Hand-over note, visit to a group of technical colleges

The colleges teach robotics on benches and want a five-axis desktop servo robot arm with a two-finger parallel gripper, sold as a kit. Students build it, program it and take it apart again. Their present arms droop, or cost too much to buy by the dozen.

What they need:
- 250 kits a year.
- Reach of 400 mm from the turning axis of the base to the finger tips.
- 400 g carried at 300 mm from that axis, in moves and holds of some seconds.
- Grips anything from a card to a 25 mm cube, and puts a cube back within 3 mm of its old place.
- Turns 130° to each side of straight ahead, and makes a loaded quarter turn in 1.5 s.
- Stands inside a 230 mm circle, leads apart, and weighs no more than 1.6 kg, so that a student can carry it to the cupboard.
- Fits their baseboards, which have four M5 threaded bushes on a 168 mm circle.
- Runs from their 12 V, 10 A adapters, which end in an XT30 plug. It also takes our control panel (12-way ribbon plug, 2.54 mm pitch) and a four-pin serial lead.
- A stop within reach of the hand that cuts drive power whatever the software does.
- Classroom use, 10 to 30 °C, dry.
- Students assemble it with hand tools: no soldering, no press work.

Price: they will pay about €2,400, so parts and labour must stay near €1,600.

Our shop: a small mechatronics firm with machining, sheet metal, plastics cutting, printing and an assembly bench. We have the usual outside suppliers for moulding, casting, extrusion, gears, springs, welding, coating, circuit boards and catalogue parts.

## Design

**What the joints have to lift**

1. **Load case.** 400 g at 300 mm is 0.4 × 9.81 × 0.3 = 1.18 N m. I estimate the links at 320 g (upper arm), 170 g (forearm) and 200 g (wrist and hand). Stretched level, their centres lie about 75, 235 and 374 mm from the shoulder, which adds 1.36 N m. The shoulder therefore holds the rated load with 2.54 N m at most; starting a move adds to that. With forearm and hand level, the elbow needs about 1.7 N m and the wrist 0.74 N m. My rule is to keep short holds under half of stall torque.

2. **Axes.** Yaw, shoulder, elbow, wrist pitch and wrist roll let the hand approach a bench from above or from the front. The links are 142 mm up with 48 mm forward, then 142 mm, then 165 mm to the finger tips. Straightened, that is 150 + 142 + 165 = 457 mm.

**Motors in the joints**

3. **Direct drive by bus servos.** Belts from the base would keep the elbow motor off the arm. But that 126 g servo costs the shoulder only 0.126 × 9.81 × 0.15 = 0.19 N m, less than pulleys and tensioners are worth. Each servo contains motor, gears, sensor and driver, and its case serves as structure.

4. **Three servo sizes, chosen by load and cost.**
   - Shoulder and elbow: 6.0 N m stall. The 2.5 N m size would work at its stall limit at the shoulder and at 68% of it at the elbow.
   - Yaw and wrist pitch: 2.5 N m. Their 12-bit encoders step 0.46 mm at 300 mm radius, which leaves most of the 3 mm placing target to backlash and play. A loaded quarter turn in 1.5 s takes about 0.075 kg m² × 2.8 rad/s² = 0.21 N m, against 0.5 N m lasting.
   - Roll and gripper: 1.5 N m with plastic gears and a potentiometer. They lift little, so the price aim decides.

**A base that turns without loading the servo**

5. **Turntable bearing.** Hanging the arm on the yaw horn would put the whole tipping moment on a 6 mm shaft. A bought 140 × 89 × 8 mm bearing takes it on a 113 mm ball circle, and its bore leaves room for the leads.

6. **Flexible drive disc.** Bearing and servo would fight over the axis if joined rigidly. A 1.52 mm 7075-T6 disc carries torque through two crossed pairs of 1 mm blades. Sideways it yields at about 5 and 10 N/mm (2 × 12EI/L³), so the bearing alone guides. At stall the inner blades see 2.5 N m / 24.2 mm = 103 N, or 68 MPa; 0.6 mm of offset bends them with about 165 MPa more. That bending reverses as the arm turns, so fatigue at the blade roots has still to be calculated.

7. **Three octagonal plates on posts.** A moulded housing looks tidier, but a €15,000 tool, my assumption, adds €60 to each kit in the first year. Laser-cut 5 mm ABS needs no tool. The four base and turntable plates weigh about 285 g. In 5 mm aluminium they would weigh 735 g and break the 1.6 kg limit; in 3 mm aluminium, 440 g, which still breaks it, with coating to pay for. The bottom plate is 188 mm across flats, 203 mm over corners.

**Links that fold without colliding**

8. **One joint pattern for all pitch axes.** A folded fork straddles the servo, screwed to the horn on one side and to an idler on a ball bearing on the other. A single-sided bracket would load the output shaft in bending. The forks are 1.9 mm 5052 sheet, because two bends make the whole U; milling it from a block wastes most of the metal. At stall the horn-side cheek, at its window, sees 6,000 / 213 mm³ = 28 MPa.

9. **Offset elbow.** The elbow servo lies across the top of the upper arm, its axis 48 mm forward. With the forearm folded down, its 29 mm width passes the 51 mm side plates with 48 − 14.5 − 25.5 = 8 mm to spare. An elbow on the centre line would collide.

10. **Upper arm and forearm.** Two ABS side plates, 35 mm apart, clamp both large servos and three posts. The forearm is a 69 mm deep fork, three 5 mm spacers and a milled 6061 neck. A deeper fork would make the second fold harder to clear on the press brake.

**A grip that stays parallel**

11. **Crank, links and one rail.** A rack and pinion needs gear cutting. A crank of 9 mm radius with two 25 mm links needs only flat and round pieces. At the servo's lasting 0.3 N m, each finger gets at least 0.15 N m / 9.6 mm = 16 N before friction. Holding 400 g at a friction of 0.5 takes 4 N.

12. **Rail and fingers.** The rail is milled acetal, for low friction. The fingers are printed PA12, because hooks, ribs and a hollow blade would need a complex mould. They run with 0.2 mm of play and lean inward by 1.5°, so that they come parallel under load.

**Power, stop and leads**

13. **Controller under the middle plate.** Two tongues of the board carry jack, reset button and sockets to the base's edge. The stop button has a box of its own, as at the base a hand would have to reach in under the arm. Its 2.5 m lead lets it stand 600 mm from the axis on any side, outside the arm's 457 mm: 530 mm out from the socket and half a circle round make 2.4 m. It is drawn beside the base, on a short piece of that lead. One of its two break contacts lies in the gate drive of the transistor that feeds the servos; the other feeds the coil of a 20 A relay in series with it. Software cannot override either. With the gate drive alone, a transistor that fails shorted would defeat the stop. All six servos stalled would draw 14 A; the controller staggers starts to stay under 10 A.

14. **Leads in loops.** With a limited turn, a rolling loop under the bearing replaces a slip ring. Four fused branches pass through the middle plate. One feeds the yaw servo; the other three go on through the turntable and between the side plates.

**How the pieces are made**
- ABS plates: laser-cut and drilled. The roll disc is also milled, for its counterbores.
- Forks: laser-cut, folded, anodised.
- Drive disc: laser-cut, drilled, tumbled, anodised.
- Neck, rail, crank: milled. Links: laser-cut. Pivot bushes: turned brass.
- Fingers: printed.
- Bought: servos, idlers, bearings, posts, feet, connectors, stop box, relay, screws.
- Before packing we melt in the inserts, press the standoffs and idler bearings, solder the board, and wire the stop box to its lead.

**Order of building**
1. Bottom plate, feet and lower posts.
2. Yaw servo, upper posts and controller on the middle plate; set this on the lower posts.
3. Drive disc, bearing, deck; then the turntable with its fork.
4. Upper arm, lowered into the fork and screwed at both cheeks.
5. Forearm with wrist servo, then wrist with roll servo.
6. Roll disc, gripper servo, rail, crank, fingers, links.
7. Leads last, with three crimped splices. They unplug without turning a screw. The stop's lead plugs in at the back of the base, and its box is set by the student, 600 mm from the arm's axis. The base is screwed to the baseboard before the adapter is plugged in.

**Check against the brief**
- Reach 400 mm: met, 457 mm.
- No droop: missed for long holds at full stretch. There the empty arm takes 1.36 N m at the shoulder, over the lasting 1.2; it needs a balance spring or a stronger servo.
- 400 g at 300 mm: met on torque with the base screwed down; holding takes at most 42% of shoulder stall. Servo heating at 30 °C is to be tested. The load cannot be held for good: lasting torque is 1.2 N m and the payload alone takes 1.18.
- Card to 25 mm cube: met; the pads squeeze together when shut and open to 31 mm at their tips.
- Placing within 3 mm: to be tested; gear backlash and slide play add to the encoder step, and their sum at the fingers comes first.
- 130° each way: met, 150°; lead life is to be tested.
- Quarter turn in 1.5 s: met on torque, to be tested loaded.
- 230 mm circle: met by the base, 203 mm; the arm reaches out past it, and the stop box stands apart on its lead, which the colleges have yet to be asked about.
- 1.6 kg: not shown. I estimate 1.5 kg with the stop box and its lead, too close without a list of weights.
- Baseboard, adapter, panel: met by four 5.5 mm holes on 168 mm, an XT30 jack and a 2 × 6 header of 2.54 mm pitch. Serial lead: the socket is a four-pin XH; the plug's type must be confirmed.
- Stop: met. The button stands by the student, clear of the arm, and cuts drive power by relay and transistor, whatever the software does. There are no brakes, so the arm sinks when stopped; how fast it comes down with 400 g is to be tested. If a hand below isn't safe, shoulder, elbow and wrist pitch need brakes.
- Hand tools: met, including a crimping tool.
- Taken apart again: nylon-patched screws and lock nuts lose grip with reuse; the guide must say when to replace them.
- 10 to 30 °C, dry: open until servo heating is known.
- 250 a year: no moulds needed, but our hours per kit aren't added up yet.
- €1,600: not costed; prices and labour must be totalled before release. Small servos at roll and gripper, cut plates and catalogue posts serve it.

Still open:
- Unscrewed, the base tips with the rated load at 300 mm, so the building guide has it screwed to the baseboard before power is connected. Will the colleges run it only so? I must ask.
- The roll joint has no second bearing. The payload alone bends the small servo's output with 0.4 × 9.81 × 0.072 = 0.28 N m; its maker must allow that, or a bearing be added.
- Within the joint ranges the hand can strike the base or the table, so programs must avoid it. A finger may lie between, and on the table no refused pose can guard it, as every pick comes down there. The controller therefore refuses poses that strike the base and slows the arm near the table, whatever a program asks; how slow is to be set by test, from the force that a trapped finger can bear. The guide keeps hands out of the arm's reach while a program runs.

design.py (build123d, millimetres) builds the pieces and their assembly, and ends with product, the parts list, where each made piece names the folder of its shop programs. Part 1 of 2:

FILE: design.py
"""Desktop five-axis servo arm with a two-finger parallel gripper."""

import math
from types import SimpleNamespace as Sizes

from build123d import *


# ---- Stock and holes
PLATE, THIN = 5, 3  # plastic sheet
SHEET = BEND_R = 1.9
CORNER, LEAD_IN, PILOT_PLAY = 1, 0.3, 0.2
CLEAR = {2: 2.2, 2.5: 2.7, 3: 3.4}
PITCH = {2: 0.4, 2.5: 0.45, 3: 0.5}
HEAD = {2: (3.8, 1.5), 2.5: (4.5, 2), 3: (5.5, 2.5)}  # ISO 4762: across, key
NUT = {2: (4, 1.6), 2.5: (5, 2), 3: (5.5, 2.4)}  # ISO 4032: across flats, high
LOCK_NUT_H = 4  # ISO 10511 M3
WASHER = {2: (2.2, 5, 0.3), 3: (3.2, 7, 0.5)}  # ISO 7089: bore, outside, thick
SINK_D = 6.72  # ISO 10642 M3
INSERT_L, INSERT_HOLE = 4, 3  # M2 heat-set inserts
TIGHT = 0.04
BLACK, ANODISED = "#2c2c2a plastic", "black anodised"
ON_FLOOR = (Align.CENTER, Align.CENTER, Align.MIN)

# ---- Pose
YAW, SHOULDER, ELBOW, WRIST_PITCH, OPENING = 2.5, -28.5, 64, -37.5, 17

# ---- Servos: the shaft is z, the horn looks up, the tail runs along y
LARGE = Sizes(width=40.2, head=13, tail=48.1, half=20.5, tab=17.5, nose_r=10, side=(17.3, 18), ear=(17.3, -4), end=(11, 45.3),
              boss=(26.4, 41.2), horn_d=28, horn=24, horn_t=4, circle=22, screw=2.5, bearing=(10, 15, 3))
MEDIUM = Sizes(width=35.6, head=12, tail=38.6, half=17.75, tab=14.5, nose_r=9, side=(15, 14), ear=(15, -3), end=(8.5, 35.8),
               boss=(22, 32), horn_d=22, horn=20.5, horn_t=3.5, circle=16, screw=2, bearing=(8, 12, 2.5))
SMALL = Sizes(width=32, head=11.5, tail=38.5, body=(24.6, 35.5), half=19, front=18.7, tab=16, nose_r=8, side=13.5, rows=(8, 16, 24, 32),
              end=(8, 36), boss=(20.8, 33), horn_d=22, horn=21, horn_t=4.5, circle=16, screw=2, sockets=(20, 26))
TAB_T, SMALL_TAB_T, NUT_PLAY = 2.5, 2, 0.1
HORN_GAP, SHAFT_D, SHAFT_L, BOSS_PLAY = 0.5, 6, 5, 0.4
STEP, SOCKET_Z = 4, 3  # the gear housing ends so far behind the side holes; the bus sockets lie in that step
PLUG, PLUG_IN, PIN_PITCH = (10, 4, 8), 5, 2.5  # three-pin bus plug, 2.5 mm pitch
CAP_T, CAP_RIM, CAP_SEAT, BEARING_TIGHT = 1.2, 0.7, 2.5, 0.01  # idler: the cap's flange, its screw's seat, the bearing's fit
SEAM, TAIL_PANEL, TAIL_LABEL = 0.3, (16, 24, 0.8), (6, 8)

# ---- Base
FOOT_D, FOOT_H, FOOT_R = 12, 2, 95
BOTTOM_AF, MIDDLE_AF, DECK_AF = 188, 145, 142
WINDOW, TABLE_R, TABLE_HOLE = 80, 84, 5.5  # for M5, ISO 273
POST_AF, POST_THREAD = 5, 8  # thread depth
LOWER_POST, LONG_POST, BOARD_POST = 30, 35, 10
LOWER_R = 73.5
BEARING_D, BEARING_BORE, BEARING_H = 140, 89, 8
RACE_R, RACE_GAP, BALL_D, BALLS = 56.5, 1, 4, 36
OUTER_R, INNER_R, DRIVE_R = 63.5, 50, 31
DECK_BORE, TURNTABLE_D, DECK_TURN = 114.5, 111, 60
DRIVE_D, DRIVE_T, DRIVE_WINDOW, STANDOFF_D = 74, 1.52, (41, 49), 4.2
FLEX_BLADE, FLEX_SLIT, FLEX_BAR, FLEX_FOOT, FLEX_HUB, FLEX_R = 1, 1.2, 5, 3, 10.4, 0.5
LEAD_HOLE, LEAD_HOLE_D = (-15, -43), 13  # passes a bus plug
LEAD_SLOT, LEAD_SLOT_R, LEAD_SLOT_AT = (13, 8), 40.5, 220

# ---- Controller, seen from its parts' side: two tongues carry the inlets and the reset switch to the edge of the base
BOARD_T, BOARD_R, BOARD_HOLE_D = 1.6, 3, 3.2
BOARD_SIDE, TONGUE, TONGUE_ROOT, TONGUE_END = 31, 23, 53, 69
BOARD_HOLES = [(27, 27), (-48, 18), (-48, -18), (-18, -50), (18, -50)]
PROUD = 0.5  # of each mouth, over the board's edge
STOP = Sizes(at=(-175, 40), body=(50, 50, 40), stem=(12, 12), cap=(29, 8), lead_z=8)  # a box on its own lead, placed from the base's axis
RESET = Sizes(at=(-TONGUE_END, 0), body=(6, 7.4, 7.4), stem=(3, 3), cap=(3.5, 2))
JACK = Sizes(body=(9, 9.9, 5.2), mouth=(8.7, 4), deep=6, key=2, pitch=5)  # XT30
BUS_SOCKET = Sizes(body=(9.9, 12.65, 4.4), mouth=(9, 3.2), deep=7, key=3, pitch=3)  # Micro-Fit 3.0, three pins
STOP_SOCKET = Sizes(body=(9.9, 15.65, 4.4), mouth=(12, 3.2), deep=7, key=3, pitch=3)  # Micro-Fit 3.0, four pins
PANEL_SOCKET = Sizes(body=(8.9, 22.9, 8.9), mouth=(20.6, 6.4), deep=6.5, key=4.5, pitch=2.54)  # IDC box header, 2 x 6
SERIAL_SOCKET = Sizes(body=(7, 12.4, 6.1), mouth=(10.9, 4.4), deep=5.5, key=6, pitch=2.5)  # JST XH, four pins
BUS_SOCKETS = [(-35 + 14 * k, TONGUE + PROUD) for k in range(4)]
PEG_D, PEG_BACK, JACK_PIN_D, JACK_PIN_BACK = 3, 4.6, 1.9, 13.1  # a bus socket's peg and the jack's pins, behind their mouths
JACK_AT, PANEL_AT, SERIAL_AT = (-TONGUE_END - PROUD, 13), (8.5, -TONGUE_END - PROUD), (-13, -TONGUE_END - PROUD)
STOP_SOCKET_AT, RELAY, RELAY_AT = (-TONGUE_END - PROUD, -13), (14, 13, 9.5), (-40, 0)

# ---- Leads
LEAD_D, WIRE_D, FERRITE_D, FERRITE_L = 3.5, 1.4, 14, 29
WIRE_PITCH, LAYER = 2, 1.6  # from wire to wire in a lead, and from lead to lead in a bundle
FEED_GRIP, POWER_GRIP, STOP_GRIP, POWER_PLUG_L, SPLICE = (9.9, 4, 7), (11, 7, 14), (13, 7, 14), 21, (8, 4.6, 12)
TIE_W, TIE_T, TIE_LOOP, TIE_ROW = 1.6, 0.8, (3.4, 5.6), SMALL.rows[2]
SLEEVE_L, SLEEVE_T = 22, 0.5
FERRITE_AT, FERRITE_TURN = (-127, -45), 39

BOTTOM_Z = FOOT_H
MIDDLE_Z = BOTTOM_Z + PLATE + LOWER_POST
BEARING_Z = MIDDLE_Z + PLATE + LONG_POST
DECK_Z = BEARING_Z + BEARING_H
TOP_Z = DECK_Z + PLATE

# ---- Links
UPPER_ARM, OFFSET, FOREARM = 142, 48, 142
SHOULDER_FORK = Sizes(servo=LARGE, length=35, width=29, window=(17, 5), windows=[24.5])
FOREARM_FORK = Sizes(servo=LARGE, length=69, width=29, window=(17, 5), windows=[17 + 10.5 * k for k in range(5)])
WRIST_FORK = Sizes(servo=MEDIUM, length=34, width=24, window=(12, 4.5), windows=[14, 23])
FORK_TIP, WEB_HOLE_D = 3.5, 8
FORK_PLAY, CAP_PLAY = 0.2, 0.6  # over the servo's width, and round the idler's cap
FORK_BOLTS = (9, 15)
SIDE_W, SIDE_EAR, SIDE_TOP, SIDE_CHAMFER = 51, 13.5, 22, (4.5, 7.5)
SIDE_WINDOW, SIDE_WINDOW_PITCH, SIDE_MID = (31, 9), 14, 84.5
ARM_POSTS = [(-20.5, SIDE_MID), (20.5, SIDE_MID), (-20.5, UPPER_ARM - 1)]
SPACER_W, SPACERS, STACK_BOLTS = 41, 3, (8.5, 14)
STACK_SLOT, STACK_SLOT_AT = (6, 12), 12.5  # the wrist servo's lead and its plug pass here
NECK_H, NECK_FLANGE, NECK_WEB, NECK_FOOT, NECK_R, NECK_PLAY = 25, 3, 10, 6, 5, 0.1
NECK_SLOT_L, NECK_THREAD, NECK_END = 5, 8.5, 2.3
WRIST_PLATE_W, PLATE_TOP_W, PLATE_TOP, PLATE_WAIST = 44, 33, 35.5, 18
ROLL_AF, ROLL_FLAT, ROLL_BOLT_R = 42, 13.5, 17
HEAD_ROOM, ROLL_SEAT = 4.4, 1  # for M2 heads

SHOULDER_Z = TOP_Z + SHOULDER_FORK.length
NECK_X = FOREARM_FORK.length + SPACERS * PLATE
NECK_HOLE = FOREARM - MEDIUM.end[1] - NECK_X
NECK_L = NECK_HOLE + NECK_END
ROLL_X = WRIST_FORK.length + PLATE + SMALL.tab
GRIP_X = ROLL_X + SMALL.horn + 2 * PLATE + SMALL.tab

# ---- Gripper: z points to the finger tips, the fingers slide along x
RAIL_L, RAIL_T, RAIL_IN, RAIL_OUT, LIP_OUT = 77, 3, 12.5, 14.5, 16.5
LIP_BACK, LIP_FRONT, SLIDE_PLAY = 6.5, 9.3, 0.2
RAIL_GUSSET, GUSSET_R = [(34.5, LIP_OUT), (17, 29), (17, 35.5)], 5
RAIL_ROWS = (SMALL.rows[0], SMALL.rows[-1])
FINGER_W, FINGER_BASE, CARRIAGE_OUT = 25, 2.5, 19
HOOK_PLAY, RAIL_PLAY, CRANK_PLAY = 0.5, 0.3, 0.6
BLADE_L, BLADE_T, BLADE_H, RIB_T, BLADE_WINDOW = 35.5, 2.5, 28, 1.7, 8.5
TOE_IN = 1.5  # the blades lean inward by as much as the fingers rock and bend, so that they pinch parallel
PAD = (24, 25, 3)
CRANK_D, CRANK_T, CRANK_R, CRANK_SEAT = 24, 7, 9, 3
LINK_L, LINK_EYE, LINK_W, LINK_HOLE, FINGER_PIN = 25, 8, 4, 4.1, 14.7
BUSH_D, BUSH_L, BUSH_FLANGE, PIVOT_BOSS = 4, 3.3, (6, 0.5), (6.5, 2)
SHUT, OPEN = -1.5, 32  # between the pads: shut, they squeeze each other by a quarter, and so hold the thinnest strip

FINGER_Z = SMALL.tab + LIP_FRONT + SLIDE_PLAY + FINGER_BASE  # the face of crank and finger bases, on which the bushes stand
HOOK_Z = SMALL.tab + LIP_BACK - SLIDE_PLAY - FINGER_Z
PAD_Z = BLADE_L - PAD[0] / 2 - 1
BUSH_H, LINK_Z = BUSH_FLANGE[1] + BUSH_L, BUSH_FLANGE[1] + BUSH_L / 2


def slope(angle):
    return math.tan(math.radians(angle))


def ring(radius, count, start=0, step=None):
    angles = [math.radians(start + k * (step or 360 / count)) for k in range(count)]
    return [(radius * math.cos(a), radius * math.sin(a)) for a in angles]


def pair(x, y):
    return [(-x, y), (x, y)]


def four(x, y):
    return pair(x, -y) + pair(x, y)


def both_sides(right):
    return right + [(-x, y) for x, y in reversed(right)]


def tab_holes(servo):
    return pair(*servo.side) + pair(*servo.end)


def flank_holes(servo):
    return pair(*servo.side) + pair(*servo.ear)


def nut_places(holes, tail=None):
    """Each with x toward the mouth of its pocket."""
    return [Pos(x, y) * Rot(0, 0, 90 if y == tail else 0 if x > 0 else 180) for x, y in holes]


def small_tab_holes(rows):
    return [p for y in rows for p in pair(SMALL.side, y)]


def cheek_holes(servo):
    return ring(servo.circle / 2, 5, 180, 45)


def horn_seat(servo):
    return servo.horn - servo.horn_t - HORN_GAP


def socket_at(servo):
    return servo.side[0] - 0.4, servo.side[1] + STEP


def pin_reach(opening):
    """From the gripper's axis to a finger's pivot."""
    return opening / 2 + PAD[2] + FINGER_PIN


def crank_angle(opening):
    s = pin_reach(opening)
    return math.degrees(math.acos((s ** 2 + CRANK_R ** 2 - LINK_L ** 2) / (2 * s * CRANK_R)))


LOWER_POSTS, OUTER_SCREWS, INNER_SCREWS = ring(LOWER_R, 8, 22.5), ring(OUTER_R, 6), ring(INNER_R, 6)
DRIVE_SCREWS, BOARD_POSTS, TABLE_SCREWS = ring(DRIVE_R, 6, 30), [(x, -y) for x, y in BOARD_HOLES], ring(TABLE_R, 4, 45)
YAW_HORN, ROLL_HORN, CRANK_HORN = ring(MEDIUM.circle / 2, 8), ring(SMALL.circle / 2, 4), ring(SMALL.circle / 2, 4, 45)
ROLL_SCREWS = ring(ROLL_BOLT_R, 5, 180, 45)
WRIST_INSERTS = pair(SMALL.side, -SMALL.rows[0])
ELBOW_HOLES = [(OFFSET - y, UPPER_ARM + x) for x, y in tab_holes(LARGE)]
SIDE_SCREWS = tab_holes(LARGE) + ELBOW_HOLES


# ---- Base plates
def make_bottom_plate():
    with BuildPart() as plate:
        with BuildSketch() as outline:
            RegularPolygon(BOTTOM_AF / 2, 8, major_radius=False, rotation=22.5)
            Rectangle(WINDOW, WINDOW, mode=Mode.SUBTRACT)
            fillet(outline.vertices(), 2 * CORNER)
        extrude(amount=PLATE)
        with Locations(*TABLE_SCREWS):
            Hole(TABLE_HOLE / 2)
        with Locations(Plane.XY.reverse()), Locations(*LOWER_POSTS):
            CounterSinkHole(CLEAR[3] / 2, SINK_D / 2, counter_sink_angle=90)
    return plate.part


def make_middle_plate():
    width, end = MEDIUM.boss
    with BuildPart() as plate:
        with BuildSketch() as outline:
            RegularPolygon(MIDDLE_AF / 2, 8, major_radius=False, rotation=22.5)
            fillet(outline.vertices(), 2 * CORNER)
            add(boss_outline(width + 2 * BOSS_PLAY, end + BOSS_PLAY), mode=Mode.SUBTRACT)  # takes the yaw servo's back
            with Locations(LEAD_HOLE):
                Circle(LEAD_HOLE_D / 2, mode=Mode.SUBTRACT)
        extrude(amount=PLATE)
        with Locations(*LOWER_POSTS, *OUTER_SCREWS, *BOARD_POSTS):
            Hole(CLEAR[3] / 2)
        with Locations(*flank_holes(MEDIUM)):
            Hole(CLEAR[2.5] / 2)
    return plate.part


def make_deck():
    with BuildPart() as deck:
        with BuildSketch() as outline:
            RegularPolygon(DECK_AF / 2, 8, major_radius=False, rotation=22.5)
            fillet(outline.vertices(), CORNER)
            Circle(DECK_BORE / 2, mode=Mode.SUBTRACT)
        extrude(amount=PLATE)
        with Locations(*OUTER_SCREWS):
            Hole(CLEAR[3] / 2)
    return deck.part


def make_turntable():
    with BuildPart() as disc:
        with BuildSketch():
            Circle(TURNTABLE_D / 2)
            with PolarLocations(LEAD_SLOT_R, 1, LEAD_SLOT_AT):
                SlotOverall(*LEAD_SLOT, rotation=90, mode=Mode.SUBTRACT)
            Circle(WEB_HOLE_D / 2, mode=Mode.SUBTRACT)
        extrude(amount=PLATE)
        with Locations(*INNER_SCREWS, *DRIVE_SCREWS, *four(*FORK_BOLTS)):
            Hole(CLEAR[3] / 2)
    return disc.part


def make_drive_disc():
    """A flexure coupling, piloted on the yaw horn's hub. Two pairs of blades pass the torque to the rim and give way in x, y and z,
    so that the turntable bearing alone guides the axis.
    """
    frame_x, frame_y = DRIVE_WINDOW[0] / 2 - FLEX_SLIT, DRIVE_WINDOW[1] / 2 - 2 * FLEX_SLIT - FLEX_BLADE
    inner_x, inner_y = FLEX_HUB + 2 * FLEX_SLIT + FLEX_BLADE, frame_y - FLEX_BAR
    upward, rightward = (Align.CENTER, Align.MIN), (Align.MIN, Align.CENTER)
    with BuildPart() as disc:
        with BuildSketch() as outline:
            Circle(DRIVE_D / 2)
            Rectangle(*DRIVE_WINDOW, mode=Mode.SUBTRACT)
            Rectangle(2 * frame_x, 2 * frame_y)
            Rectangle(2 * inner_x, 2 * inner_y, mode=Mode.SUBTRACT)
            Circle(FLEX_HUB)
            with Locations((0, FLEX_SLIT - inner_y)):  # from the hub to the frame
                Rectangle(2 * FLEX_HUB, inner_y - FLEX_SLIT, align=upward)
                Rectangle(2 * (inner_x - FLEX_SLIT), FLEX_FOOT, align=upward)
                with GridLocations(2 * (inner_x - FLEX_SLIT) - FLEX_BLADE, 0, 2, 1):
                    Rectangle(FLEX_BLADE, 2 * inner_y, align=upward)
            with Locations((-frame_x, 0)):  # from the frame to the rim
                Rectangle(FLEX_BAR, 2 * (frame_y + FLEX_SLIT + FLEX_BLADE), align=rightward)
                with GridLocations(0, 2 * (frame_y + FLEX_SLIT) + FLEX_BLADE, 1, 2):
                    Rectangle(DRIVE_WINDOW[0], FLEX_BLADE, align=rightward)
            fillet([v for v in outline.vertices() if FLEX_HUB + 1 < math.hypot(v.X, v.Y) < DRIVE_D / 2 - 1], FLEX_R)
        extrude(amount=DRIVE_T)
        Hole((MEDIUM.bearing[0] + PILOT_PLAY) / 2)
        with Locations(*YAW_HORN):
            Hole(CLEAR[2] / 2)
        with Locations(*DRIVE_SCREWS):
            Hole(STANDOFF_D / 2)
    return disc.part


def make_controller():
    slant = BOARD_SIDE - TONGUE
    with BuildPart() as board:
        with BuildSketch() as outline:
            Polygon((BOARD_SIDE, BOARD_SIDE), (TONGUE, BOARD_SIDE), (TONGUE - slant, TONGUE), (-TONGUE_END, TONGUE), (-TONGUE_END, -TONGUE),
                    (-TONGUE_ROOT, -TONGUE), (-TONGUE, -TONGUE_ROOT), (-TONGUE, -TONGUE_END), (TONGUE, -TONGUE_END), (TONGUE, -TONGUE_ROOT),
                    (BOARD_SIDE, slant - TONGUE_ROOT), align=None)
            fillet(outline.vertices(), BOARD_R)
        extrude(amount=BOARD_T)
        with Locations(*BOARD_HOLES):
            Hole(BOARD_HOLE_D / 2)
        with Locations(*[(x, y - PEG_BACK) for x, y in BUS_SOCKETS], (STOP_SOCKET_AT[0] + PEG_BACK, STOP_SOCKET_AT[1])):
            Hole(PEG_D / 2)
        with Locations((JACK_AT[0] + JACK_PIN_BACK, JACK_AT[1])), GridLocations(0, JACK.pitch, 1, 2):
            Hole(JACK_PIN_D / 2)
    return board.part


# ---- Links
def fork(f, *web_holes, web_slots=()):
    """A folded U with its web on z = 0. It slides over the servo with play, and the screws draw the cheeks in.

    The notch in the cheek at -y stops on the horn's hub and centres the joint; the other clears the idler's cap
    """
    inner, top, hub = f.servo.horn + FORK_PLAY / 2, f.length + FORK_TIP, f.servo.bearing[0]
    with BuildPart() as u:
        with BuildSketch(Plane.YZ) as section:
            Rectangle(2 * (inner + SHEET), top, align=(Align.CENTER, Align.MIN))
            with Locations((0, SHEET)):
                Rectangle(2 * inner, top, align=(Align.CENTER, Align.MIN), mode=Mode.SUBTRACT)
            fillet(section.vertices().group_by(Axis.Y)[1], BEND_R)
            fillet(section.vertices().group_by(Axis.Y)[0], BEND_R + SHEET)
        extrude(amount=f.width / 2, both=True)
        for side, notch in ((1, hub + PILOT_PLAY), (-1, hub + 2 * CAP_RIM + CAP_PLAY)):
            with BuildSketch(Plane.XZ), Locations((0, top)):
                SlotCenterToCenter(2 * FORK_TIP, notch, rotation=90)
            extrude(amount=side * (inner + PLATE), mode=Mode.SUBTRACT)
        fillet(u.edges().filter_by(Axis.Y).group_by(Axis.Z)[-1], 2.5 * CORNER)
        with BuildSketch(Plane.XZ):
            with Locations(*[(0, f.length - s) for s in f.windows]):
                RectangleRounded(*f.window, CORNER)
            with Locations((0, f.length)), Locations(*cheek_holes(f.servo)):
                Circle(CLEAR[f.servo.screw] / 2)
        extrude(amount=inner + PLATE, both=True, mode=Mode.SUBTRACT)
        with BuildSketch():
            for places, d in web_holes:
                with Locations(*places):
                    Circle(d / 2)
            for place in web_slots:
                with Locations(place):
                    RectangleRounded(*STACK_SLOT, CORNER)
        extrude(amount=SHEET, mode=Mode.SUBTRACT)
    return u.part


def make_shoulder_fork():
    return fork(SHOULDER_FORK, (four(*FORK_BOLTS), CLEAR[3]), ([(0, 0)], WEB_HOLE_D), (YAW_HORN, CLEAR[2]))


def make_forearm_fork():
    return fork(FOREARM_FORK, (four(*STACK_BOLTS), CLEAR[3]), web_slots=[(0, -STACK_SLOT_AT), (0, STACK_SLOT_AT)])


def make_wrist_fork():
    return fork(WRIST_FORK, (four(SMALL.rows[0], SMALL.side), CLEAR[2]), ([(0, 0)], WEB_HOLE_D))


def make_side_plate():
    """The shoulder axis is the origin; the two notches take the raised faces of the servos."""
    half, (cx, cy) = SIDE_W / 2, SIDE_CHAMFER
    notch, deep = LARGE.boss[0] / 2 + BOSS_PLAY, LARGE.boss[1] + BOSS_PLAY
    nose, top, under = OFFSET - SIDE_EAR, UPPER_ARM + SIDE_TOP, UPPER_ARM - SIDE_TOP
    with BuildPart() as plate:
        with BuildSketch() as outline:
            Polygon(*both_sides([(half, SIDE_EAR + cy), (half - cx, SIDE_EAR), (notch, SIDE_EAR), (notch, deep)])[::-1],
                    (half, under - cy), (nose, under), (nose, UPPER_ARM - notch), (OFFSET - deep, UPPER_ARM - notch),
                    (OFFSET - deep, UPPER_ARM + notch), (nose, UPPER_ARM + notch), (nose, top - cx / 2), (nose - cx / 2, top),
                    (SIDE_TOP - half, top), (-half, UPPER_ARM), align=None)
            fillet(outline.vertices(), CORNER)
            with Locations((0, SIDE_MID)), GridLocations(0, SIDE_WINDOW_PITCH, 1, 5):
                RectangleRounded(*SIDE_WINDOW, CORNER, mode=Mode.SUBTRACT)
        extrude(amount=PLATE)
        with Locations(*SIDE_SCREWS):
            Hole(CLEAR[2.5] / 2)
        with Locations(*ARM_POSTS):
            Hole(CLEAR[3] / 2)
    return plate.part


def make_forearm_spacer():
    with BuildPart() as spacer:
        with BuildSketch():
            RectangleRounded(FOREARM_FORK.width, SPACER_W, CORNER)
            with GridLocations(0, 2 * STACK_SLOT_AT, 1, 2):
                RectangleRounded(*STACK_SLOT, CORNER, mode=Mode.SUBTRACT)
        extrude(amount=PLATE)
        with Locations(*four(*STACK_BOLTS)):
            Hole(CLEAR[3] / 2)
    return spacer.part


def make_wrist_neck():
    """A flange for the forearm's bolts, a web, and a foot that goes between the wrist servo's tabs."""
    foot, heel = MEDIUM.tab - TAB_T - NECK_PLAY / 2, NECK_L - NECK_FOOT
    with BuildPart() as neck:
        with BuildSketch() as profile:
            Polygon(*both_sides([(SPACER_W / 2, 0), (SPACER_W / 2, NECK_FLANGE), (NECK_WEB / 2, NECK_FLANGE), (NECK_WEB / 2, heel),
                                 (foot, heel), (foot, NECK_L)]), align=None)
            fillet(profile.vertices().filter_by_position(Axis.X, -NECK_WEB / 2, NECK_WEB / 2), NECK_R)
            fillet(profile.vertices().group_by(Axis.Y)[-1], CORNER / 2)
        extrude(amount=NECK_H / 2, both=True)
        with Locations(Plane.XZ), Locations(*four(*STACK_BOLTS[::-1])):
            Hole(CLEAR[3] / 2, NECK_FLANGE)
        with BuildSketch(Plane.XZ):
            with Locations(*pair(STACK_SLOT_AT, 0)):
                SlotOverall(*STACK_SLOT[::-1])
        extrude(amount=-NECK_SLOT_L, mode=Mode.SUBTRACT)
        for side in (-1, 1):
            with Locations(Plane((side * foot, NECK_HOLE, 0), x_dir=(0, 0, 1), z_dir=(side, 0, 0))), Locations(*pair(MEDIUM.end[0], 0)):
                Hole(2.5 / 2, NECK_THREAD)  # M2.5
    return neck.part


def boss_outline(width, end):
    """The raised face of a servo: round about the shaft, square at the tail."""
    with BuildSketch() as outline:
        Circle(width / 2)
        Rectangle(width, end, align=(Align.CENTER, Align.MIN))
        fillet(outline.vertices().group_by(Axis.Y)[-1], 1.5 * CORNER)
    return outline.sketch


def small_window():
    """Open at the top, between two arms, for the servo's raised back and its plugs."""
    return boss_outline(SMALL.boss[0] + 2 * BOSS_PLAY, PLATE_TOP + PLATE)


def make_wrist_plate():
    low = WRIST_FORK.width / 2
    with BuildPart() as plate:
        with BuildSketch() as outline:
            Polygon(*both_sides([(WRIST_PLATE_W / 2, -low - 1.5), (WRIST_PLATE_W / 2, low), (PLATE_TOP_W / 2, PLATE_WAIST), (PLATE_TOP_W / 2, PLATE_TOP)]), align=None)
            fillet(outline.vertices(), 2 * CORNER)
            add(small_window(), mode=Mode.SUBTRACT)
        extrude(amount=PLATE)
        with Locations(*small_tab_holes(SMALL.rows)):
            Hole(CLEAR[2] / 2)
        with Locations(*WRIST_INSERTS):
            Hole(INSERT_HOLE / 2)
    return plate.part


def make_roll_disc():
    with BuildPart() as disc:
        with BuildSketch() as outline:
            RegularPolygon(ROLL_AF / 2, 8, major_radius=False, rotation=22.5)
            with Locations((0, ROLL_FLAT)):
                Rectangle(ROLL_AF, ROLL_AF, align=(Align.CENTER, Align.MIN), mode=Mode.SUBTRACT)
            fillet(outline.vertices(), 2 * CORNER)
            Circle(WEB_HOLE_D / 2, mode=Mode.SUBTRACT)
        extrude(amount=PLATE)
        with Locations((0, 0, PLATE)), Locations(*ROLL_HORN):
            CounterBoreHole(CLEAR[2] / 2, HEAD_ROOM / 2, ROLL_SEAT)
        with Locations(*ROLL_SCREWS):
            Hole(INSERT_HOLE / 2)
        with Locations(*small_tab_holes(SMALL.rows[:1])):
            Hole(HEAD_ROOM / 2)
    return disc.part


def make_hand_plate():
    with BuildPart() as plate:
        with BuildSketch() as outline:
            RegularPolygon(ROLL_AF / 2, 8, major_radius=False, rotation=22.5)
            Rectangle(PLATE_TOP_W, PLATE_TOP, align=(Align.CENTER, Align.MIN))
            fillet(outline.vertices(), 2 * CORNER)
            add(small_window(), mode=Mode.SUBTRACT)
        extrude(amount=PLATE)
        with Locations(*small_tab_holes(SMALL.rows), *ROLL_SCREWS):
            Hole(CLEAR[2] / 2)
    return plate.part


# ---- Gripper
def rail_outline():
    with BuildSketch() as outline:
        Polygon(*both_sides([(RAIL_L / 2, -LIP_OUT), (RAIL_L / 2, LIP_OUT), *RAIL_GUSSET]), align=None)
        fillet([v for v in outline.vertices() if (round(abs(v.X), 1), round(v.Y, 1)) in RAIL_GUSSET[:2]], GUSSET_R)
        fillet(outline.vertices().group_by(Axis.Y)[-1], CORNER)
    return outline.sketch


def make_gripper_rail():
    """A back plate on the gripper servo's tabs, and two walls whose lips the fingers hook round."""
    with BuildPart() as rail:
        extrude(rail_outline(), amount=RAIL_T)
        with Locations((0, -RAIL_OUT, 0)):
            Box(RAIL_L, LIP_OUT, RAIL_T, align=(Align.CENTER, Align.MAX, Align.MIN), mode=Mode.SUBTRACT)
        with BuildSketch(Plane.YZ):
            Polygon((RAIL_IN, RAIL_T), (RAIL_OUT, RAIL_T), (RAIL_OUT, LIP_BACK), (LIP_OUT, LIP_BACK), (LIP_OUT, LIP_FRONT), (RAIL_IN, LIP_FRONT), align=None)
            mirror(about=Plane.YZ)
        extrude(amount=RAIL_L / 2, both=True)
        with BuildSketch():  # room for the servo's horn and raised front
            Circle(SMALL.horn_d / 2 + 2 * RAIL_PLAY)
            Rectangle(SMALL.boss[0] + 2 * RAIL_PLAY, RAIL_L, align=(Align.CENTER, Align.MIN))
        extrude(amount=RAIL_T + RAIL_PLAY, mode=Mode.SUBTRACT)
        with Locations(*small_tab_holes(RAIL_ROWS)):
            Hole(CLEAR[2] / 2, RAIL_T)
    return rail.part


def blade_face(z):
    return (PAD_Z - z) * slope(TOE_IN)


def make_finger():
    """The front of the base is z = 0, and the blade's face crosses x = 0 behind the middle of the pad."""
    deep, root, tip = FINGER_Z - SMALL.tab - RAIL_T - HOOK_PLAY, blade_face(0), blade_face(BLADE_L)
    with BuildPart() as finger:
        with BuildSketch(Plane.XZ):  # the blade and its two ribs
            Polygon((root, 0), (FINGER_W - 1, 0), (tip + BLADE_T, BLADE_L), (tip, BLADE_L), align=None)
        extrude(amount=BLADE_H / 2, both=True)
        with BuildSketch(Plane.XZ):  # hollow between the ribs; the links pass through the root of the blade
            Polygon((0, 0), (FINGER_W, 0), (FINGER_W, BLADE_L), (tip + BLADE_T, BLADE_L), (blade_face(BLADE_WINDOW) + BLADE_T, BLADE_WINDOW),
                    (0, BLADE_WINDOW), align=None)
        extrude(amount=BLADE_H / 2 - RIB_T, both=True, mode=Mode.SUBTRACT)
        with BuildSketch(Plane.YZ):  # the carriage, whose hooks run its whole length
            Rectangle(2 * CARRIAGE_OUT, deep, align=(Align.CENTER, Align.MAX))
            with Locations((0, -FINGER_BASE)):
                Rectangle(2 * (LIP_OUT + RAIL_PLAY), -FINGER_BASE - HOOK_Z, align=(Align.CENTER, Align.MAX), mode=Mode.SUBTRACT)
                Rectangle(2 * (RAIL_OUT + SLIDE_PLAY), deep, align=(Align.CENTER, Align.MAX), mode=Mode.SUBTRACT)
        extrude(amount=FINGER_W)
        mouth = finger.edges().filter_by_position(Axis.X, 0, 0).filter_by_position(Axis.Z, 1 - deep, -1)
        chamfer(mouth.filter_by_position(Axis.Y, 1 - CARRIAGE_OUT, CARRIAGE_OUT - 1), LEAD_IN)
        with BuildSketch(), Locations((-SHUT / 2 - PAD[2], 0)):  # room for the crank
            Circle(CRANK_D / 2 + CRANK_PLAY)
        extrude(amount=-FINGER_BASE, mode=Mode.SUBTRACT)
        with BuildSketch(Plane.XY.offset(-FINGER_BASE)), Locations((FINGER_PIN, 0)):
            Circle(PIVOT_BOSS[0] / 2)
        extrude(amount=-PIVOT_BOSS[1])
        with Locations((FINGER_PIN, 0)):
            Hole(INSERT_HOLE / 2, FINGER_BASE + PIVOT_BOSS[1])
    return finger.part


def make_finger_pad():
    with BuildPart() as pad:
        with BuildSketch():
            RectangleRounded(*PAD[:2], CORNER)
        extrude(amount=PAD[2])
    return pad.part


def make_crank():
    with BuildPart() as crank:
        Cylinder(CRANK_D / 2, CRANK_T, align=ON_FLOOR)
        with Locations((0, 0, CRANK_T)):
            with Locations(*CRANK_HORN):
                CounterBoreHole(CLEAR[2] / 2, HEAD_ROOM / 2, CRANK_SEAT)
            with Locations(*pair(CRANK_R, 0)):
                Hole(INSERT_HOLE / 2)
            Hole(SHAFT_D / 2)
    return crank.part


def make_gripper_link():
    """Its waist lets it pass the other link's eye as the gripper shuts."""
    with BuildPart() as link:
        with BuildSketch() as outline:
            Rectangle(LINK_L, LINK_W, align=(Align.MIN, Align.CENTER))
            with Locations((0, 0), (LINK_L, 0)):
                Circle(LINK_EYE / 2)
            fillet([v for v in outline.vertices() if abs(v.Y) > CORNER], 2 * CORNER)
        extrude(amount=THIN)
        with Locations((0, 0), (LINK_L, 0)):
            Hole(LINK_HOLE / 2)
    return link.part


def make_pivot_bush():
    """The flange spreads the link's pull on the plastic and lifts the link clear of it."""
    with BuildPart() as bush:
        Cylinder(BUSH_FLANGE[0] / 2, BUSH_FLANGE[1], align=ON_FLOOR)
        Cylinder(BUSH_D / 2, BUSH_H, align=ON_FLOOR)
        chamfer(bush.edges().sort_by(Axis.Z)[-1], LEAD_IN)
        Hole(CLEAR[2] / 2)
    return bush.part


# ---- Bought units
def plug_outline(tight=0):
    """Two cut corners key the plug."""
    with BuildSketch() as outline:
        Rectangle(PLUG[0] + tight, PLUG[1] + tight)
        chamfer(outline.vertices().group_by(Axis.Y)[-1], 0.8)
    return outline.sketch


def sockets(s):
    """The mouths of a large or medium servo's two bus sockets."""
    x, y = socket_at(s)
    return [Plane((side * x, y, SOCKET_Z), x_dir=(0, 0, side), z_dir=(0, 1, 0)) for side in (-1, 1)]


SMALL_SOCKETS = [Plane((0, y, -SMALL.half), x_dir=(1, 0, 0), z_dir=(0, 0, -1)) for y in SMALL.sockets]


def nut_pockets(d, places):
    """Hexagons behind a servo's tabs, each open on one side."""
    flats = NUT[d][0] + NUT_PLAY
    with BuildSketch() as pockets:
        with Locations(*places):
            RegularPolygon(flats / 2, 6, major_radius=False)
            Rectangle(flats, flats, align=(Align.MIN, Align.CENTER))
    return pockets.sketch


def servo_case(s, tail_nuts=False):
    """Gear housing, motor housing, two tab plates and two raised covers."""
    half, inside, seat = s.width / 2, s.tab - TAB_T, horn_seat(s)
    flats, high = NUT[2.5]
    pocket = high + 2 * NUT_PLAY
    motor, butt = (v - (flats + NUT_PLAY) / 2 for v in (s.side[0], s.end[1]))
    with BuildPart() as case:
        with BuildSketch() as tabs:
            Polygon(*both_sides([(half, -s.head), (half, s.tail - 6), (half - 6, s.tail)]), align=None)
            fillet(tabs.vertices().group_by(Axis.Y)[0], s.nose_r)
            fillet(tabs.vertices().filter_by_position(Axis.Y, s.side[1], s.tail), 3)
        extrude(amount=s.tab, both=True)
        with BuildSketch():
            with Locations((0, s.side[1] + STEP)):
                Rectangle(s.width + 2, s.tail, align=(Align.CENTER, Align.MIN))
            Rectangle(2 * motor, butt, align=(Align.CENTER, Align.MIN), mode=Mode.SUBTRACT)
            with Locations((0, -s.head - 1)):  # the nose is rounder between the plates, which stand out as ears
                Rectangle(s.width + 2, s.head + 1, align=(Align.CENTER, Align.MIN))
            with Locations((0, -s.head)):
                RectangleRounded(s.width, 2 * s.head + 1, s.head, align=(Align.CENTER, Align.MIN), mode=Mode.SUBTRACT)
        extrude(amount=inside, both=True, mode=Mode.SUBTRACT)
        extrude(boss_outline(*s.boss), amount=s.half, both=True)
        pockets = nut_pockets(2.5, nut_places(flank_holes(s) + pair(*s.end) * tail_nuts, s.end[1]))
        for z in (inside - pocket, -inside):
            if tail_nuts:
                with BuildSketch(Plane.XY.offset(z)):
                    add(tabs.sketch)
                    Rectangle(2 * s.width, 2 * butt, mode=Mode.SUBTRACT)
                extrude(amount=pocket)
            extrude(Plane.XY.offset(z) * pockets, amount=pocket, mode=Mode.SUBTRACT)
        for face in (Plane.XY.offset(s.half), Plane.XY.reverse().offset(s.half)):
            with Locations(face):
                Hole(s.horn_d / 2 + HORN_GAP, s.half - seat)
        for z in (s.tab, -inside + high + 1):
            with Locations(*[(x, y, z) for x, y in flank_holes(s) + pair(*s.end)]):
                Cylinder(CLEAR[2.5] / 2, TAB_T + high + 1, align=(Align.CENTER, Align.CENTER, Align.MAX), mode=Mode.SUBTRACT)
        for z in (-inside + 5, inside - 3):  # seams of the three-part case
            with BuildSketch(Plane.XY.offset(z)):
                with Locations((0, -s.head - 1)):
                    Rectangle(s.width + 2, s.head + s.side[1] - 2, align=(Align.CENTER, Align.MIN))
                with Locations((0, -s.head + 0.3)):
                    RectangleRounded(s.width - 0.6, s.tail, s.head - 0.3, align=(Align.CENTER, Align.MIN), mode=Mode.SUBTRACT)
            extrude(amount=0.3, mode=Mode.SUBTRACT)
        with Locations((0, s.boss[1] - 11, s.half)):
            Box(s.boss[0] - 6, 9, 0.4, mode=Mode.SUBTRACT)  # field for the rating label
        with Locations(Plane.XY.reverse().offset(s.half)), Locations(*pair(s.boss[0] / 2 - 3, 3 - s.boss[1])):
            Hole(2, 1.5)  # case screws
        with Locations((0, 0, seat)):
            Hole(SHAFT_D / 2 + 0.05, SHAFT_L + 0.2)
        with Locations(Plane.XY.reverse().offset(seat)):  # seat and M3 thread for the idler
            Cylinder(s.bearing[0] / 2 + CAP_RIM, s.horn - s.bearing[2] - seat, align=ON_FLOOR)
        with Locations(Plane.XY.reverse().offset(s.horn - s.bearing[2])):
            Hole(3 / 2, 10)
        for mouth in sockets(s):
            extrude(mouth * plug_outline(), amount=-PLUG_IN, mode=Mode.SUBTRACT)
    return case.part


def small_case():
    s, (body_w, body_end) = SMALL, SMALL.body
    with BuildPart() as case:
        with BuildSketch() as body:
            with Locations((0, -s.head)):
                Rectangle(body_w, s.head + body_end, align=(Align.CENTER, Align.MIN))
            fillet(body.vertices().group_by(Axis.Y)[0], s.nose_r)
            fillet(body.vertices().group_by(Axis.Y)[-1], 1.5)
        extrude(amount=s.tab, both=True)
        for z, way in ((s.tab, -1), (-s.tab, 1)):
            with BuildSketch(Plane.XY.offset(z)):  # a rail of tabs down each side
                with Locations((0, (s.rows[0] + s.rows[-1]) / 2)):
                    RectangleRounded(s.width, s.rows[-1] - s.rows[0] + 7, 1)
            extrude(amount=way * 6)
            with BuildSketch(Plane.XY.offset(z)):  # two ears at the tail
                with Locations(*pair(*s.end)):
                    Circle(s.tail - s.end[1] + 0.5)
            extrude(amount=way * 4)
            extrude(Plane.XY.offset(z + way * SMALL_TAB_T) * nut_pockets(2, nut_places(small_tab_holes(s.rows))), amount=way * 4, mode=Mode.SUBTRACT)
            with BuildSketch(Plane.XY.offset(z)):
                with Locations(*small_tab_holes(s.rows), *pair(*s.end)):
                    Circle(CLEAR[2] / 2)
            extrude(amount=way * 4, mode=Mode.SUBTRACT)
        for z in (-s.tab + 6, s.tab - 6 - SEAM):  # seams of the three-part case
            with BuildSketch(Plane.XY.offset(z)):
                add(body.sketch)
                offset(body.sketch, -SEAM, mode=Mode.SUBTRACT)
            extrude(amount=SEAM, mode=Mode.SUBTRACT)
        with BuildSketch(Plane.XZ.offset(SEAM - body_end)):  # a raised panel between the ears, with a field for the number label
            RectangleRounded(*TAIL_PANEL[:2], CORNER)
        extrude(amount=-SEAM - TAIL_PANEL[2])
        with Locations((0, body_end + TAIL_PANEL[2], -TAIL_LABEL[1] / 2)):
            Box(TAIL_LABEL[0], 0.4, TAIL_LABEL[1], mode=Mode.SUBTRACT)
        extrude(boss_outline(*s.boss), amount=-s.half)
        with BuildSketch():
            with Locations((0, s.boss[1])):
                RectangleRounded(s.boss[0], s.boss[1] - 4, 1.5, align=(Align.CENTER, Align.MAX))
            Circle(s.horn_d / 2 + HORN_GAP, mode=Mode.SUBTRACT)
        extrude(amount=s.front)
        with Locations((0, s.sockets[0] + 3, s.front)):
            Box(s.boss[0] - 3, 6, 0.4, mode=Mode.SUBTRACT)  # field for the rating label
        with Locations((0, 0, s.front)), Locations(*pair(s.boss[0] / 2 - 3, s.boss[1] - 3)):
            Hole(1.8, 1)  # case screws
        with Locations((0, 0, s.tab)):
            Hole(SHAFT_D / 2 + 0.05, SHAFT_L + 0.2)
        for mouth in SMALL_SOCKETS:
            extrude(mouth * plug_outline(), amount=-PLUG_IN, mode=Mode.SUBTRACT)
    return case.part


def servo_output(s, holes, hub=True):
    """The splined shaft, its horn and the centre screw, as one piece"""
    with BuildPart() as horn:
        with Locations((0, 0, s.horn - s.horn_t)):
            Cylinder(s.horn_d / 2, s.horn_t, align=ON_FLOOR)
        chamfer(horn.edges().group_by(Axis.Z)[-1], LEAD_IN)
        with Locations((0, 0, horn_seat(s) - SHAFT_L)):
            Cylinder(SHAFT_D / 2, SHAFT_L + HORN_GAP, align=ON_FLOOR)
        with Locations((0, 0, s.horn)):
            with Locations(*ring(s.circle / 2, holes)):
                Hole(s.screw / 2)
            if hub:
                Cylinder(s.bearing[0] / 2, SHEET, align=ON_FLOOR)
        top = s.horn + SHEET * hub
        with BuildSketch(Plane.XY.offset(top)):
            Circle(HEAD[2.5][0] / 2 + 0.3)
            Circle(HEAD[2.5][0] / 2, mode=Mode.SUBTRACT)
            RegularPolygon(HEAD[2.5][1] / 2, 6, major_radius=False)
        extrude(amount=-1.5, mode=Mode.SUBTRACT)
    return horn.part


# The idler's pieces have the disc's outer face at z = 0
def idler_disc(s):
    _, outside, wide = s.bearing
    with BuildPart() as disc:
        Cylinder(s.horn_d / 2, s.horn_t, align=(Align.CENTER, Align.CENTER, Align.MAX))
        CounterBoreHole(outside / 2 - 0.6, (outside - BEARING_TIGHT) / 2, wide)
        chamfer(disc.edges().group_by(Axis.Z)[-1], LEAD_IN)
        with Locations(*ring(s.circle / 2, 8)):
            Hole(s.screw / 2)
    return disc.part


def idler_cap(s):
    bore, _, wide = s.bearing
    with BuildPart() as cap:
        Cylinder(bore / 2 + CAP_RIM, CAP_T, align=ON_FLOOR)
        Cylinder(bore / 2, wide - 0.1, align=(Align.CENTER, Align.CENTER, Align.MAX))
        chamfer(cap.edges().sort_by(Axis.Z)[0], LEAD_IN)
        with Locations((0, 0, CAP_T)):
            CounterBoreHole(3.1 / 2, HEAD[3][0] / 2 + 0.25, CAP_SEAT)
    return cap.part


def tube(bore, outside, length):
    with BuildPart() as piece:
        Cylinder(outside / 2, length, align=ON_FLOOR)
        Hole(bore / 2)
    return piece.part


def thrust_washer(s):
    """Between case and horn."""
    return tube(SHAFT_D + 0.2, s.circle - s.screw - 1, HORN_GAP - 0.1)


def idler_rings(s):
    bore, outside, wide = s.bearing
    return tube(bore, bore + 1.8, wide), tube(bore + 1.9, outside, wide)


def turntable_ring(bore, outside, holes, d, balls=0):
    """The steel balls are drawn in one with the inner ring, and their cage is left out"""
    with BuildPart() as race:
        with BuildSketch(Plane.XZ):
            with Locations((bore / 2, 0)):
                Rectangle((outside - bore) / 2, BEARING_H, align=(Align.MIN, Align.MIN))
            with Locations((RACE_R, BEARING_H / 2)):
                Circle(BALL_D / 2 + (-0.1 if balls else 0.05), mode=Mode.SUBTRACT)
        revolve()
        with Locations(*holes):
            Hole(d / 2)
        if balls:
            with Locations((0, 0, BEARING_H / 2)), PolarLocations(RACE_R, balls):
                Sphere(BALL_D / 2, rotation=(0, 90, 0))
    return race.part


def bus_plug():
    with BuildPart() as plug:
        extrude(Plane.XY.offset(-PLUG_IN) * plug_outline(TIGHT), amount=PLUG[2])
        chamfer(plug.edges().group_by(Axis.Z)[0], LEAD_IN)
        with Locations((0, 0, PLUG[2] - PLUG_IN)), GridLocations(PIN_PITCH, 0, 3, 1):
            Box(1.8, 1.8, 4, mode=Mode.SUBTRACT)
    return plug.part


def keyway(s, tight=0):
    """The mouth of a socket on the board: a slot in its top wall keys the plug"""
    with BuildSketch() as outline:
        Rectangle(s.mouth[0] + tight, s.mouth[1] + tight)
        Rectangle(s.key, s.body[2] / 2, align=(Align.CENTER, Align.MIN))
    return outline.sketch


def mouth_of(s):
    return Plane((0, 0, s.body[2] / 2), x_dir=(0, -1, 0), z_dir=(-1, 0, 0))


def board_socket(s):
    """For side entry: the mouth is at x = 0 and looks toward -x."""
    with BuildPart() as socket:
        Box(*s.body, align=(Align.MIN, Align.CENTER, Align.MIN))
        extrude(mouth_of(s) * keyway(s), amount=-s.deep, mode=Mode.SUBTRACT)
    return socket.part


def plug_nose(s):
    with BuildPart() as nose:
        extrude(keyway(s, TIGHT), amount=-s.deep)
        chamfer(nose.edges().group_by(Axis.Z)[0].filter_by_position(Axis.Y, -s.body[2], 0.1), LEAD_IN)
    return nose.part


def feed_plug():
    with BuildPart() as plug:
        add(plug_nose(BUS_SOCKET))
        Box(*FEED_GRIP, align=ON_FLOOR)
        with Locations((0, 0, FEED_GRIP[2])), GridLocations(BUS_SOCKET.pitch, 0, 3, 1):
            Box(2.2, 2.2, 8, mode=Mode.SUBTRACT)
    return plug.part


def lead_plug(s, grip):
    """With the grip and bend relief that are moulded on its lead."""
    with BuildPart() as plug:
        add(plug_nose(s))
        with BuildSketch():
            RectangleRounded(*grip[:2], CORNER)
        extrude(amount=grip[2])
        with Locations((0, 0, grip[2])):
            Cone(3, 2.5, POWER_PLUG_L - grip[2], align=ON_FLOOR)
    return plug.part


def lead_splice():
    """Three crimp splices and their heat-shrink sleeve, as one piece"""
    with BuildPart() as sleeve:
        with BuildSketch():
            RectangleRounded(*SPLICE[:2], 1.5 * CORNER)
        extrude(amount=SPLICE[2] / 2, both=True)
        with GridLocations(WIRE_PITCH, 0, 3, 1), Locations((0, 0, -SPLICE[2] / 2), (0, 0, SPLICE[2] / 2)):
            Box(WIRE_D + 0.1, LAYER + WIRE_D + 0.1, 4, mode=Mode.SUBTRACT)
    return sleeve.part


def lead_tie():
    """Through a tab's hole at the origin, and round the lead beside it; its head is left out"""
    with BuildPart() as band:
        with BuildSketch(Plane.XZ), Locations((0.05 - TIE_T - TIE_LOOP[0] / 2, 0)):
            RectangleRounded(TIE_LOOP[0] + 2 * TIE_T, TIE_LOOP[1] + 2 * TIE_T, TIE_T + 0.3)
            RectangleRounded(*TIE_LOOP, 0.3, mode=Mode.SUBTRACT)
        extrude(amount=TIE_W / 2, both=True)
    return band.part


def push_switch(s):
    """For side action: its front is at x = 0 and looks toward -x."""
    with BuildPart() as switch:
        Box(*s.body, align=(Align.MIN, Align.CENTER, Align.MIN))
        with Locations(mouth_of(s)):
            Hole(s.stem[0] / 2 + 0.05, s.body[0] / 2)
    return switch.part


def push_button(s):
    with BuildPart() as button:
        with Locations((0, 0, s.stem[1] / 2)):
            Cylinder(s.cap[0] / 2, s.cap[1], align=ON_FLOOR)
        fillet(button.edges().sort_by(Axis.Z)[-1], s.cap[1] / 2)
        Cylinder(s.stem[0] / 2, s.stem[1])
    return button.part


def stop_box():
    """The button goes in at the top, and the lead is clamped in the side at +x."""
    with BuildPart() as box:
        Box(*STOP.body, align=ON_FLOOR)
        fillet(box.edges().filter_by(Axis.Z), 4 * CORNER)
        with Locations((0, 0, STOP.body[2])):
            Hole(STOP.stem[0] / 2 + 0.05, STOP.body[2] / 2)
        with Locations(Plane.YZ.offset(STOP.body[0] / 2)), Locations((0, STOP.lead_z)):
            Hole(LEAD_D / 2, 4)
    return box.part


def power_relay():
    with BuildPart() as relay:
        Box(*RELAY, align=ON_FLOOR)
    return relay.part


def ferrite():
    """The ferrite core and its PVC jacket, as one piece"""
    with BuildPart() as sleeve:
        Cylinder(FERRITE_D / 2, FERRITE_L - 4)
        fillet(sleeve.edges().filter_by(GeomType.CIRCLE), 2.5)
        Cylinder(LEAD_D, FERRITE_L)
        Hole(LEAD_D / 2)
    return sleeve.part


def lead_sleeve():
    """Keeps the wrist servo's lead off the edges of fork and neck."""
    # The slit along its length, to go round the lead, is left out
    with BuildPart() as sleeve:
        with BuildSketch():
            SlotOverall(STACK_SLOT[1] + TIGHT, STACK_SLOT[0] + TIGHT, rotation=90)
            SlotOverall(STACK_SLOT[1] - 2 * SLEEVE_T, STACK_SLOT[0] - 2 * SLEEVE_T, rotation=90, mode=Mode.SUBTRACT)
        extrude(amount=SLEEVE_L)
    return sleeve.part


def post(length):
    with BuildPart() as bar:
        with BuildSketch():
            RegularPolygon(POST_AF / 2, 6, major_radius=False)
        extrude(amount=length)
        for end in (Plane.XY.reverse(), Plane.XY.offset(length)):
            with Locations(end):
                CounterSinkHole(3 / 2, 3 / 2 + LEAD_IN, min(POST_THREAD, length / 2), 90)  # M3
    return bar.part


def foot():
    with BuildPart() as bumper:
        Cone(FOOT_D / 2 - 1, FOOT_D / 2, FOOT_H, align=(Align.CENTER, Align.CENTER, Align.MAX))
    return bumper.part


def screw(d, length, sunk=False):
    across, key = (SINK_D, 2) if sunk else HEAD[d]
    head = [(d / 2, (d - across) / 2), (across / 2, 0), (0, 0)] if sunk else [(d / 2, 0), (across / 2, 0), (across / 2, 0.9 * d), (across / 2 - 0.1 * d, d), (0, d)]
    with BuildPart() as bolt:
        with BuildSketch(Plane.XZ):
            Polygon((0, -length), (0.38 * d, -length), (d / 2, 0.12 * d - length), *head, align=None)
        revolve()
        with BuildSketch(Plane.XY.offset(head[-1][1])):
            RegularPolygon(key / 2, 6, major_radius=False)
        extrude(amount=-0.45 * d, mode=Mode.SUBTRACT)
    return bolt.part


def insert():
    with BuildPart() as bush:
        Cylinder(INSERT_HOLE / 2 + TIGHT, INSERT_L, align=(Align.CENTER, Align.CENTER, Align.MAX))
        Hole(2 / 2)
    return bush.part


def nut(d):
    flats, high = NUT[d]
    with BuildPart() as hexagon:
        with BuildSketch():
            RegularPolygon(flats / 2, 6, major_radius=False)
            Circle(d / 2, mode=Mode.SUBTRACT)
        extrude(amount=high)
    return hexagon.part


def lock_nut():
    with BuildPart() as locking:
        add(nut(3))
        with Locations((0, 0, NUT[3][1])):
            Cone(2.6, 2.2, LOCK_NUT_H - NUT[3][1], align=ON_FLOOR)
        Hole(3 / 2)
    return locking.part


# ---- Frames. Along each link x points forward and z up, and the pitch axes are y
O, FLIP = Location(), Rot(180, 0, 0)
FRONT, BACK, RIGHT, LEFT, TAIL = (0, 0, 1), (0, 0, -1), (1, 0, 0), (-1, 0, 0), (0, 1, 0)
SIDEWAYS = Rot(90, 0, 0)  # z to -y, y to z
FORWARD = Location(Plane.YZ)  # z to x, y to z
BASE = Rot(0, 0, -YAW)
UPPER = Pos(0, 0, SHOULDER_Z) * Rot(0, SHOULDER, 0)
FORE = UPPER * Pos(OFFSET, 0, UPPER_ARM) * Rot(0, ELBOW, 0)
WRIST = FORE * Pos(FOREARM, 0, 0) * Rot(0, WRIST_PITCH, 0)

YAW_SERVO = BASE * Pos(0, 0, MIDDLE_Z + PLATE + MEDIUM.tab)
SHOULDER_SERVO = UPPER * SIDEWAYS
ELBOW_SERVO = UPPER * Pos(OFFSET, 0, UPPER_ARM) * Rot(0, -90, 0) * SIDEWAYS
WRIST_SERVO = FORE * Pos(FOREARM, 0, 0) * Rot(0, -90, 0) * SIDEWAYS
ROLL_SERVO = WRIST * Pos(ROLL_X, 0, 0) * FORWARD
GRIP_SERVO = WRIST * Pos(GRIP_X, 0, 0) * FORWARD
SHOULDER_HORN = Pos(0, 0, SHOULDER_Z) * SIDEWAYS  # each horn has its fork toward -y
ELBOW_HORN, WRIST_HORN = (link * Rot(0, -90, 0) * SIDEWAYS for link in (FORE, WRIST))
CONTROLLER = BASE * Pos(0, 0, MIDDLE_Z - BOARD_POST) * FLIP
STACK = FORE * Pos(NECK_X, 0, 0) * Rot(0, -90, 0)  # z runs back to the elbow

CRANK_TURN = crank_angle(OPENING)
CRANK = GRIP_SERVO * Rot(0, 0, CRANK_TURN)
HALVES = [GRIP_SERVO * Rot(0, 0, turn) for turn in (0, 180)]
CRANK_PIN = ring(CRANK_R, 1, CRANK_TURN)[0]
LINK_TURN = -math.degrees(math.asin(CRANK_PIN[1] / LINK_L))
FINGERS = [half * Pos(OPENING / 2 + PAD[2], 0, FINGER_Z) for half in HALVES]
CRANK_PINS = [half * Pos(*CRANK_PIN, FINGER_Z) for half in HALVES]
FINGER_PINS = [finger * Pos(FINGER_PIN, 0, 0) for finger in FINGERS]
PIVOTS = CRANK_PINS + FINGER_PINS

FEED_SOCKETS = [CONTROLLER * Pos(x, y, BOARD_T) * Rot(0, 0, -90) for x, y in BUS_SOCKETS]
FEEDS = [socket * Location(mouth_of(BUS_SOCKET)) for socket in FEED_SOCKETS]

PLUGS = [YAW_SERVO * Location(sockets(MEDIUM)[0]), *[servo * Location(mouth) for servo in (SHOULDER_SERVO, ELBOW_SERVO) for mouth in sockets(LARGE)],
         WRIST_SERVO * Location(sockets(MEDIUM)[1]), *[ROLL_SERVO * Location(mouth) for mouth in SMALL_SOCKETS], GRIP_SERVO * Location(SMALL_SOCKETS[1])]
SPLICES = [UPPER * Pos(0, -SOCKET_Z, 56) * FORWARD, UPPER * Pos(-7, -SOCKET_Z, UPPER_ARM) * Rot(0, 0, -90),
           FORE * Pos(57, STACK_SLOT_AT, 12) * Rot(0, 0, 90) * FLIP]  # z runs with the current, and the wires lie side by side in x
TIE = ROLL_SERVO * Pos(-SMALL.side, TIE_ROW, SMALL.tab - 1.5)
STOP_INLET, RESET_SWITCH, POWER_JACK = (CONTROLLER * Pos(*at, BOARD_T) for at in (STOP_SOCKET_AT, RESET.at, JACK_AT))
POWER_PLUG, STOP_PLUG = POWER_JACK * Location(mouth_of(JACK)), STOP_INLET * Location(mouth_of(STOP_SOCKET))
STOP_BOX = BASE * Pos(*STOP.at, 0)
FERRITE = BASE * Pos(*FERRITE_AT, FERRITE_D / 2) * Rot(0, 0, FERRITE_TURN) * Rot(0, -90, 0)


def up(frame, points, z):
    return [frame * Pos(x, y, z) for x, y in points]


def down(frame, points, z):
    return [place * FLIP for place in up(frame, points, z)]


def each_face(frame, points, z):
    """On the horn's side, then on the back."""
    return up(frame, points, z) + down(frame, points, -z)


def inner_nuts(frame, s):
    """Behind the tabs on the horn's side, then on the back."""
    places, z = nut_places(tab_holes(s), s.end[1]), s.tab - TAB_T
    return [frame * Pos(0, 0, z) * p * FLIP for p in places] + [frame * Pos(0, 0, -z) * p for p in places]


def idler(frame, s, z=0):
    return frame * FLIP * Pos(0, 0, s.horn + z)


def point(frame, x=0, y=0, z=0):
    return (frame * Pos(x, y, z)).position


def way(frame, x, y, z):
    return point(frame, x, y, z) - point(frame)


def rounded(vector):
    return [round(v, 4) for v in vector]


def names(piece, first, last=None):
    return [f"{piece}-{k}" for k in range(first, (last or first) + 1)]


def pivot(k):
    return [f"Pivot {part}-{k}" for part in ("insert", "bush", "washer", "screw")]


def put(copies, frame=O, side=(0, 0, 1), travel=40):
    return {"put": [copies] if isinstance(copies, str) else copies, "from": rounded(way(frame, *side)), "travel": travel}


def steer(copies, frame, *moves):
    """The moves lead from its place outward."""
    return {"put": copies, "path": [rounded(way(frame, *move)) for move in moves]}


def group(name, *steps):
    return {"group": name, "steps": list(steps)}


def cable(d, body_points):
    """At each point it runs along the circle through that point and its neighbours."""
    spots = [p for _, p in body_points]
    runs = [q - p for p, q in zip(spots, spots[1:])]
    ways = [runs[0], *[a / a.dot(a) + b / b.dot(b) for a, b in zip(runs, runs[1:])], runs[-1]]
    return {"d": d, "finish": "black rubber", "through": [[body, rounded(p), rounded(w.normalized())] for (body, p), w in zip(body_points, ways)]}


def lead(a, b, *stations):
    """Ground, 12 V and data, pin to pin. An end is the frame in which the wires leave a plug or a splice, with their pitch there.

    A station is a body, a frame, a point and the way that the wires lie side by side.
    """
    middle = [(body, point(frame, *at), way(frame, *(across[0] if across else TAIL)).normalized() * WIRE_PITCH) for body, frame, at, *across in stations]
    start, end = ([(body, point(frame, z=z), way(frame, pitch, 0, 0)) for z in (-1.5, 0)] for (frame, pitch), body in ((a, middle[0][0]), (b, middle[-1][0])))
    path = start
    for body, p, across in middle:
        path.append((body, p, across * math.copysign(1, across.dot(path[-1][2]))))
    return [cable(WIRE_D, [(body, p + across * k) for body, p, across in path + end[::-1]]) for k in (-1, 0, 1)]


def feed(k):
    return FEEDS[k - 1] * Pos(0, 0, FEED_GRIP[2]), BUS_SOCKET.pitch


def plugged(k):
    return PLUGS[k - 1] * Pos(0, 0, PLUG[2] - PLUG_IN), PIN_PITCH


def spliced(k, side, layer=0):
    """Side -1 looks back to the controller."""
    return SPLICES[k - 1] * Pos(0, layer * LAYER / 2, side * SPLICE[2] / 2) * (O if side > 0 else FLIP), WIRE_PITCH


def in_bundle(layer, stations):
    """The stations of one of three leads that lie flat on each other."""
    spots = [point(frame, *at) for _, frame, at, _ in stations]
    runs = [q - p for p, q in zip(spots[:1] + spots, spots[1:] + spots[-1:])]
    return [(body, O, tuple(p + way(frame, *across).cross(run).normalized() * layer * LAYER), tuple(way(frame, *across)))
            for (body, frame, _, across), p, run in zip(stations, spots, runs)]


def through_stack(layer):
    """The stations of the upper or lower of two leads in the sleeve."""
    return [("forearm", FORE, (x, STACK_SLOT_AT, layer * LAYER / 2)) for x in (FOREARM_FORK.length - 6, FOREARM_FORK.length - 3, NECK_X + 2, NECK_X + 5)]


def round_axis(body, frame, radius, angle, z):
    """A station about the yaw axis, with the wires side by side along the radius."""
    return body, frame, (*ring(radius, 1, angle)[0], z), (*ring(1, 1, angle)[0], 0)


def tapped(d, places, top, bottom):
    return [{"male": False, "d": d, "pitch": PITCH[d], "from": [x, y, top], "to": [x, y, bottom]} for x, y in places]


def servo_pieces(size, name, s, grams, horn_grams, holes, finish):
    idler_thread = tapped(3, [(0, 0)], s.bearing[2] - s.horn, s.bearing[2] - s.horn + 10) if s is not SMALL else []
    washer = {f"{size} thrust washer": {"bought": name, "finish": BLACK, "material": "acetal (POM)"}} if s is not SMALL else {}
    return {**washer, f"{size} servo": {"bought": name, "finish": BLACK, "material": "PA6-GF30", "grams": grams - horn_grams, "threads": idler_thread},
            f"{size} servo horn": {"bought": name, "finish": finish, "material": "acetal (POM)" if s is SMALL else "aluminium 6061-T6", "grams": horn_grams,
                                   "threads": tapped(s.screw, ring(s.circle / 2, holes), s.horn, s.horn - s.horn_t)}}


def idler_pieces(size, name, s):
    bearing = {"bought": "ball bearing {} x {} x {}".format(*s.bearing), "finish": "steel", "material": "bearing steel 100Cr6"}
    return {f"{size} idler disc": {"bought": f"{name} idler disc", "finish": "aluminium", "material": "aluminium 6061-T6",
                                   "threads": tapped(s.screw, ring(s.circle / 2, 8), 0, -s.horn_t)},
            f"{size} idler cap": {"bought": f"{name} idler cap", "finish": "aluminium", "material": "aluminium 6061-T6"},
            f"{size} idler bearing inner ring": bearing, f"{size} idler bearing outer ring": bearing}
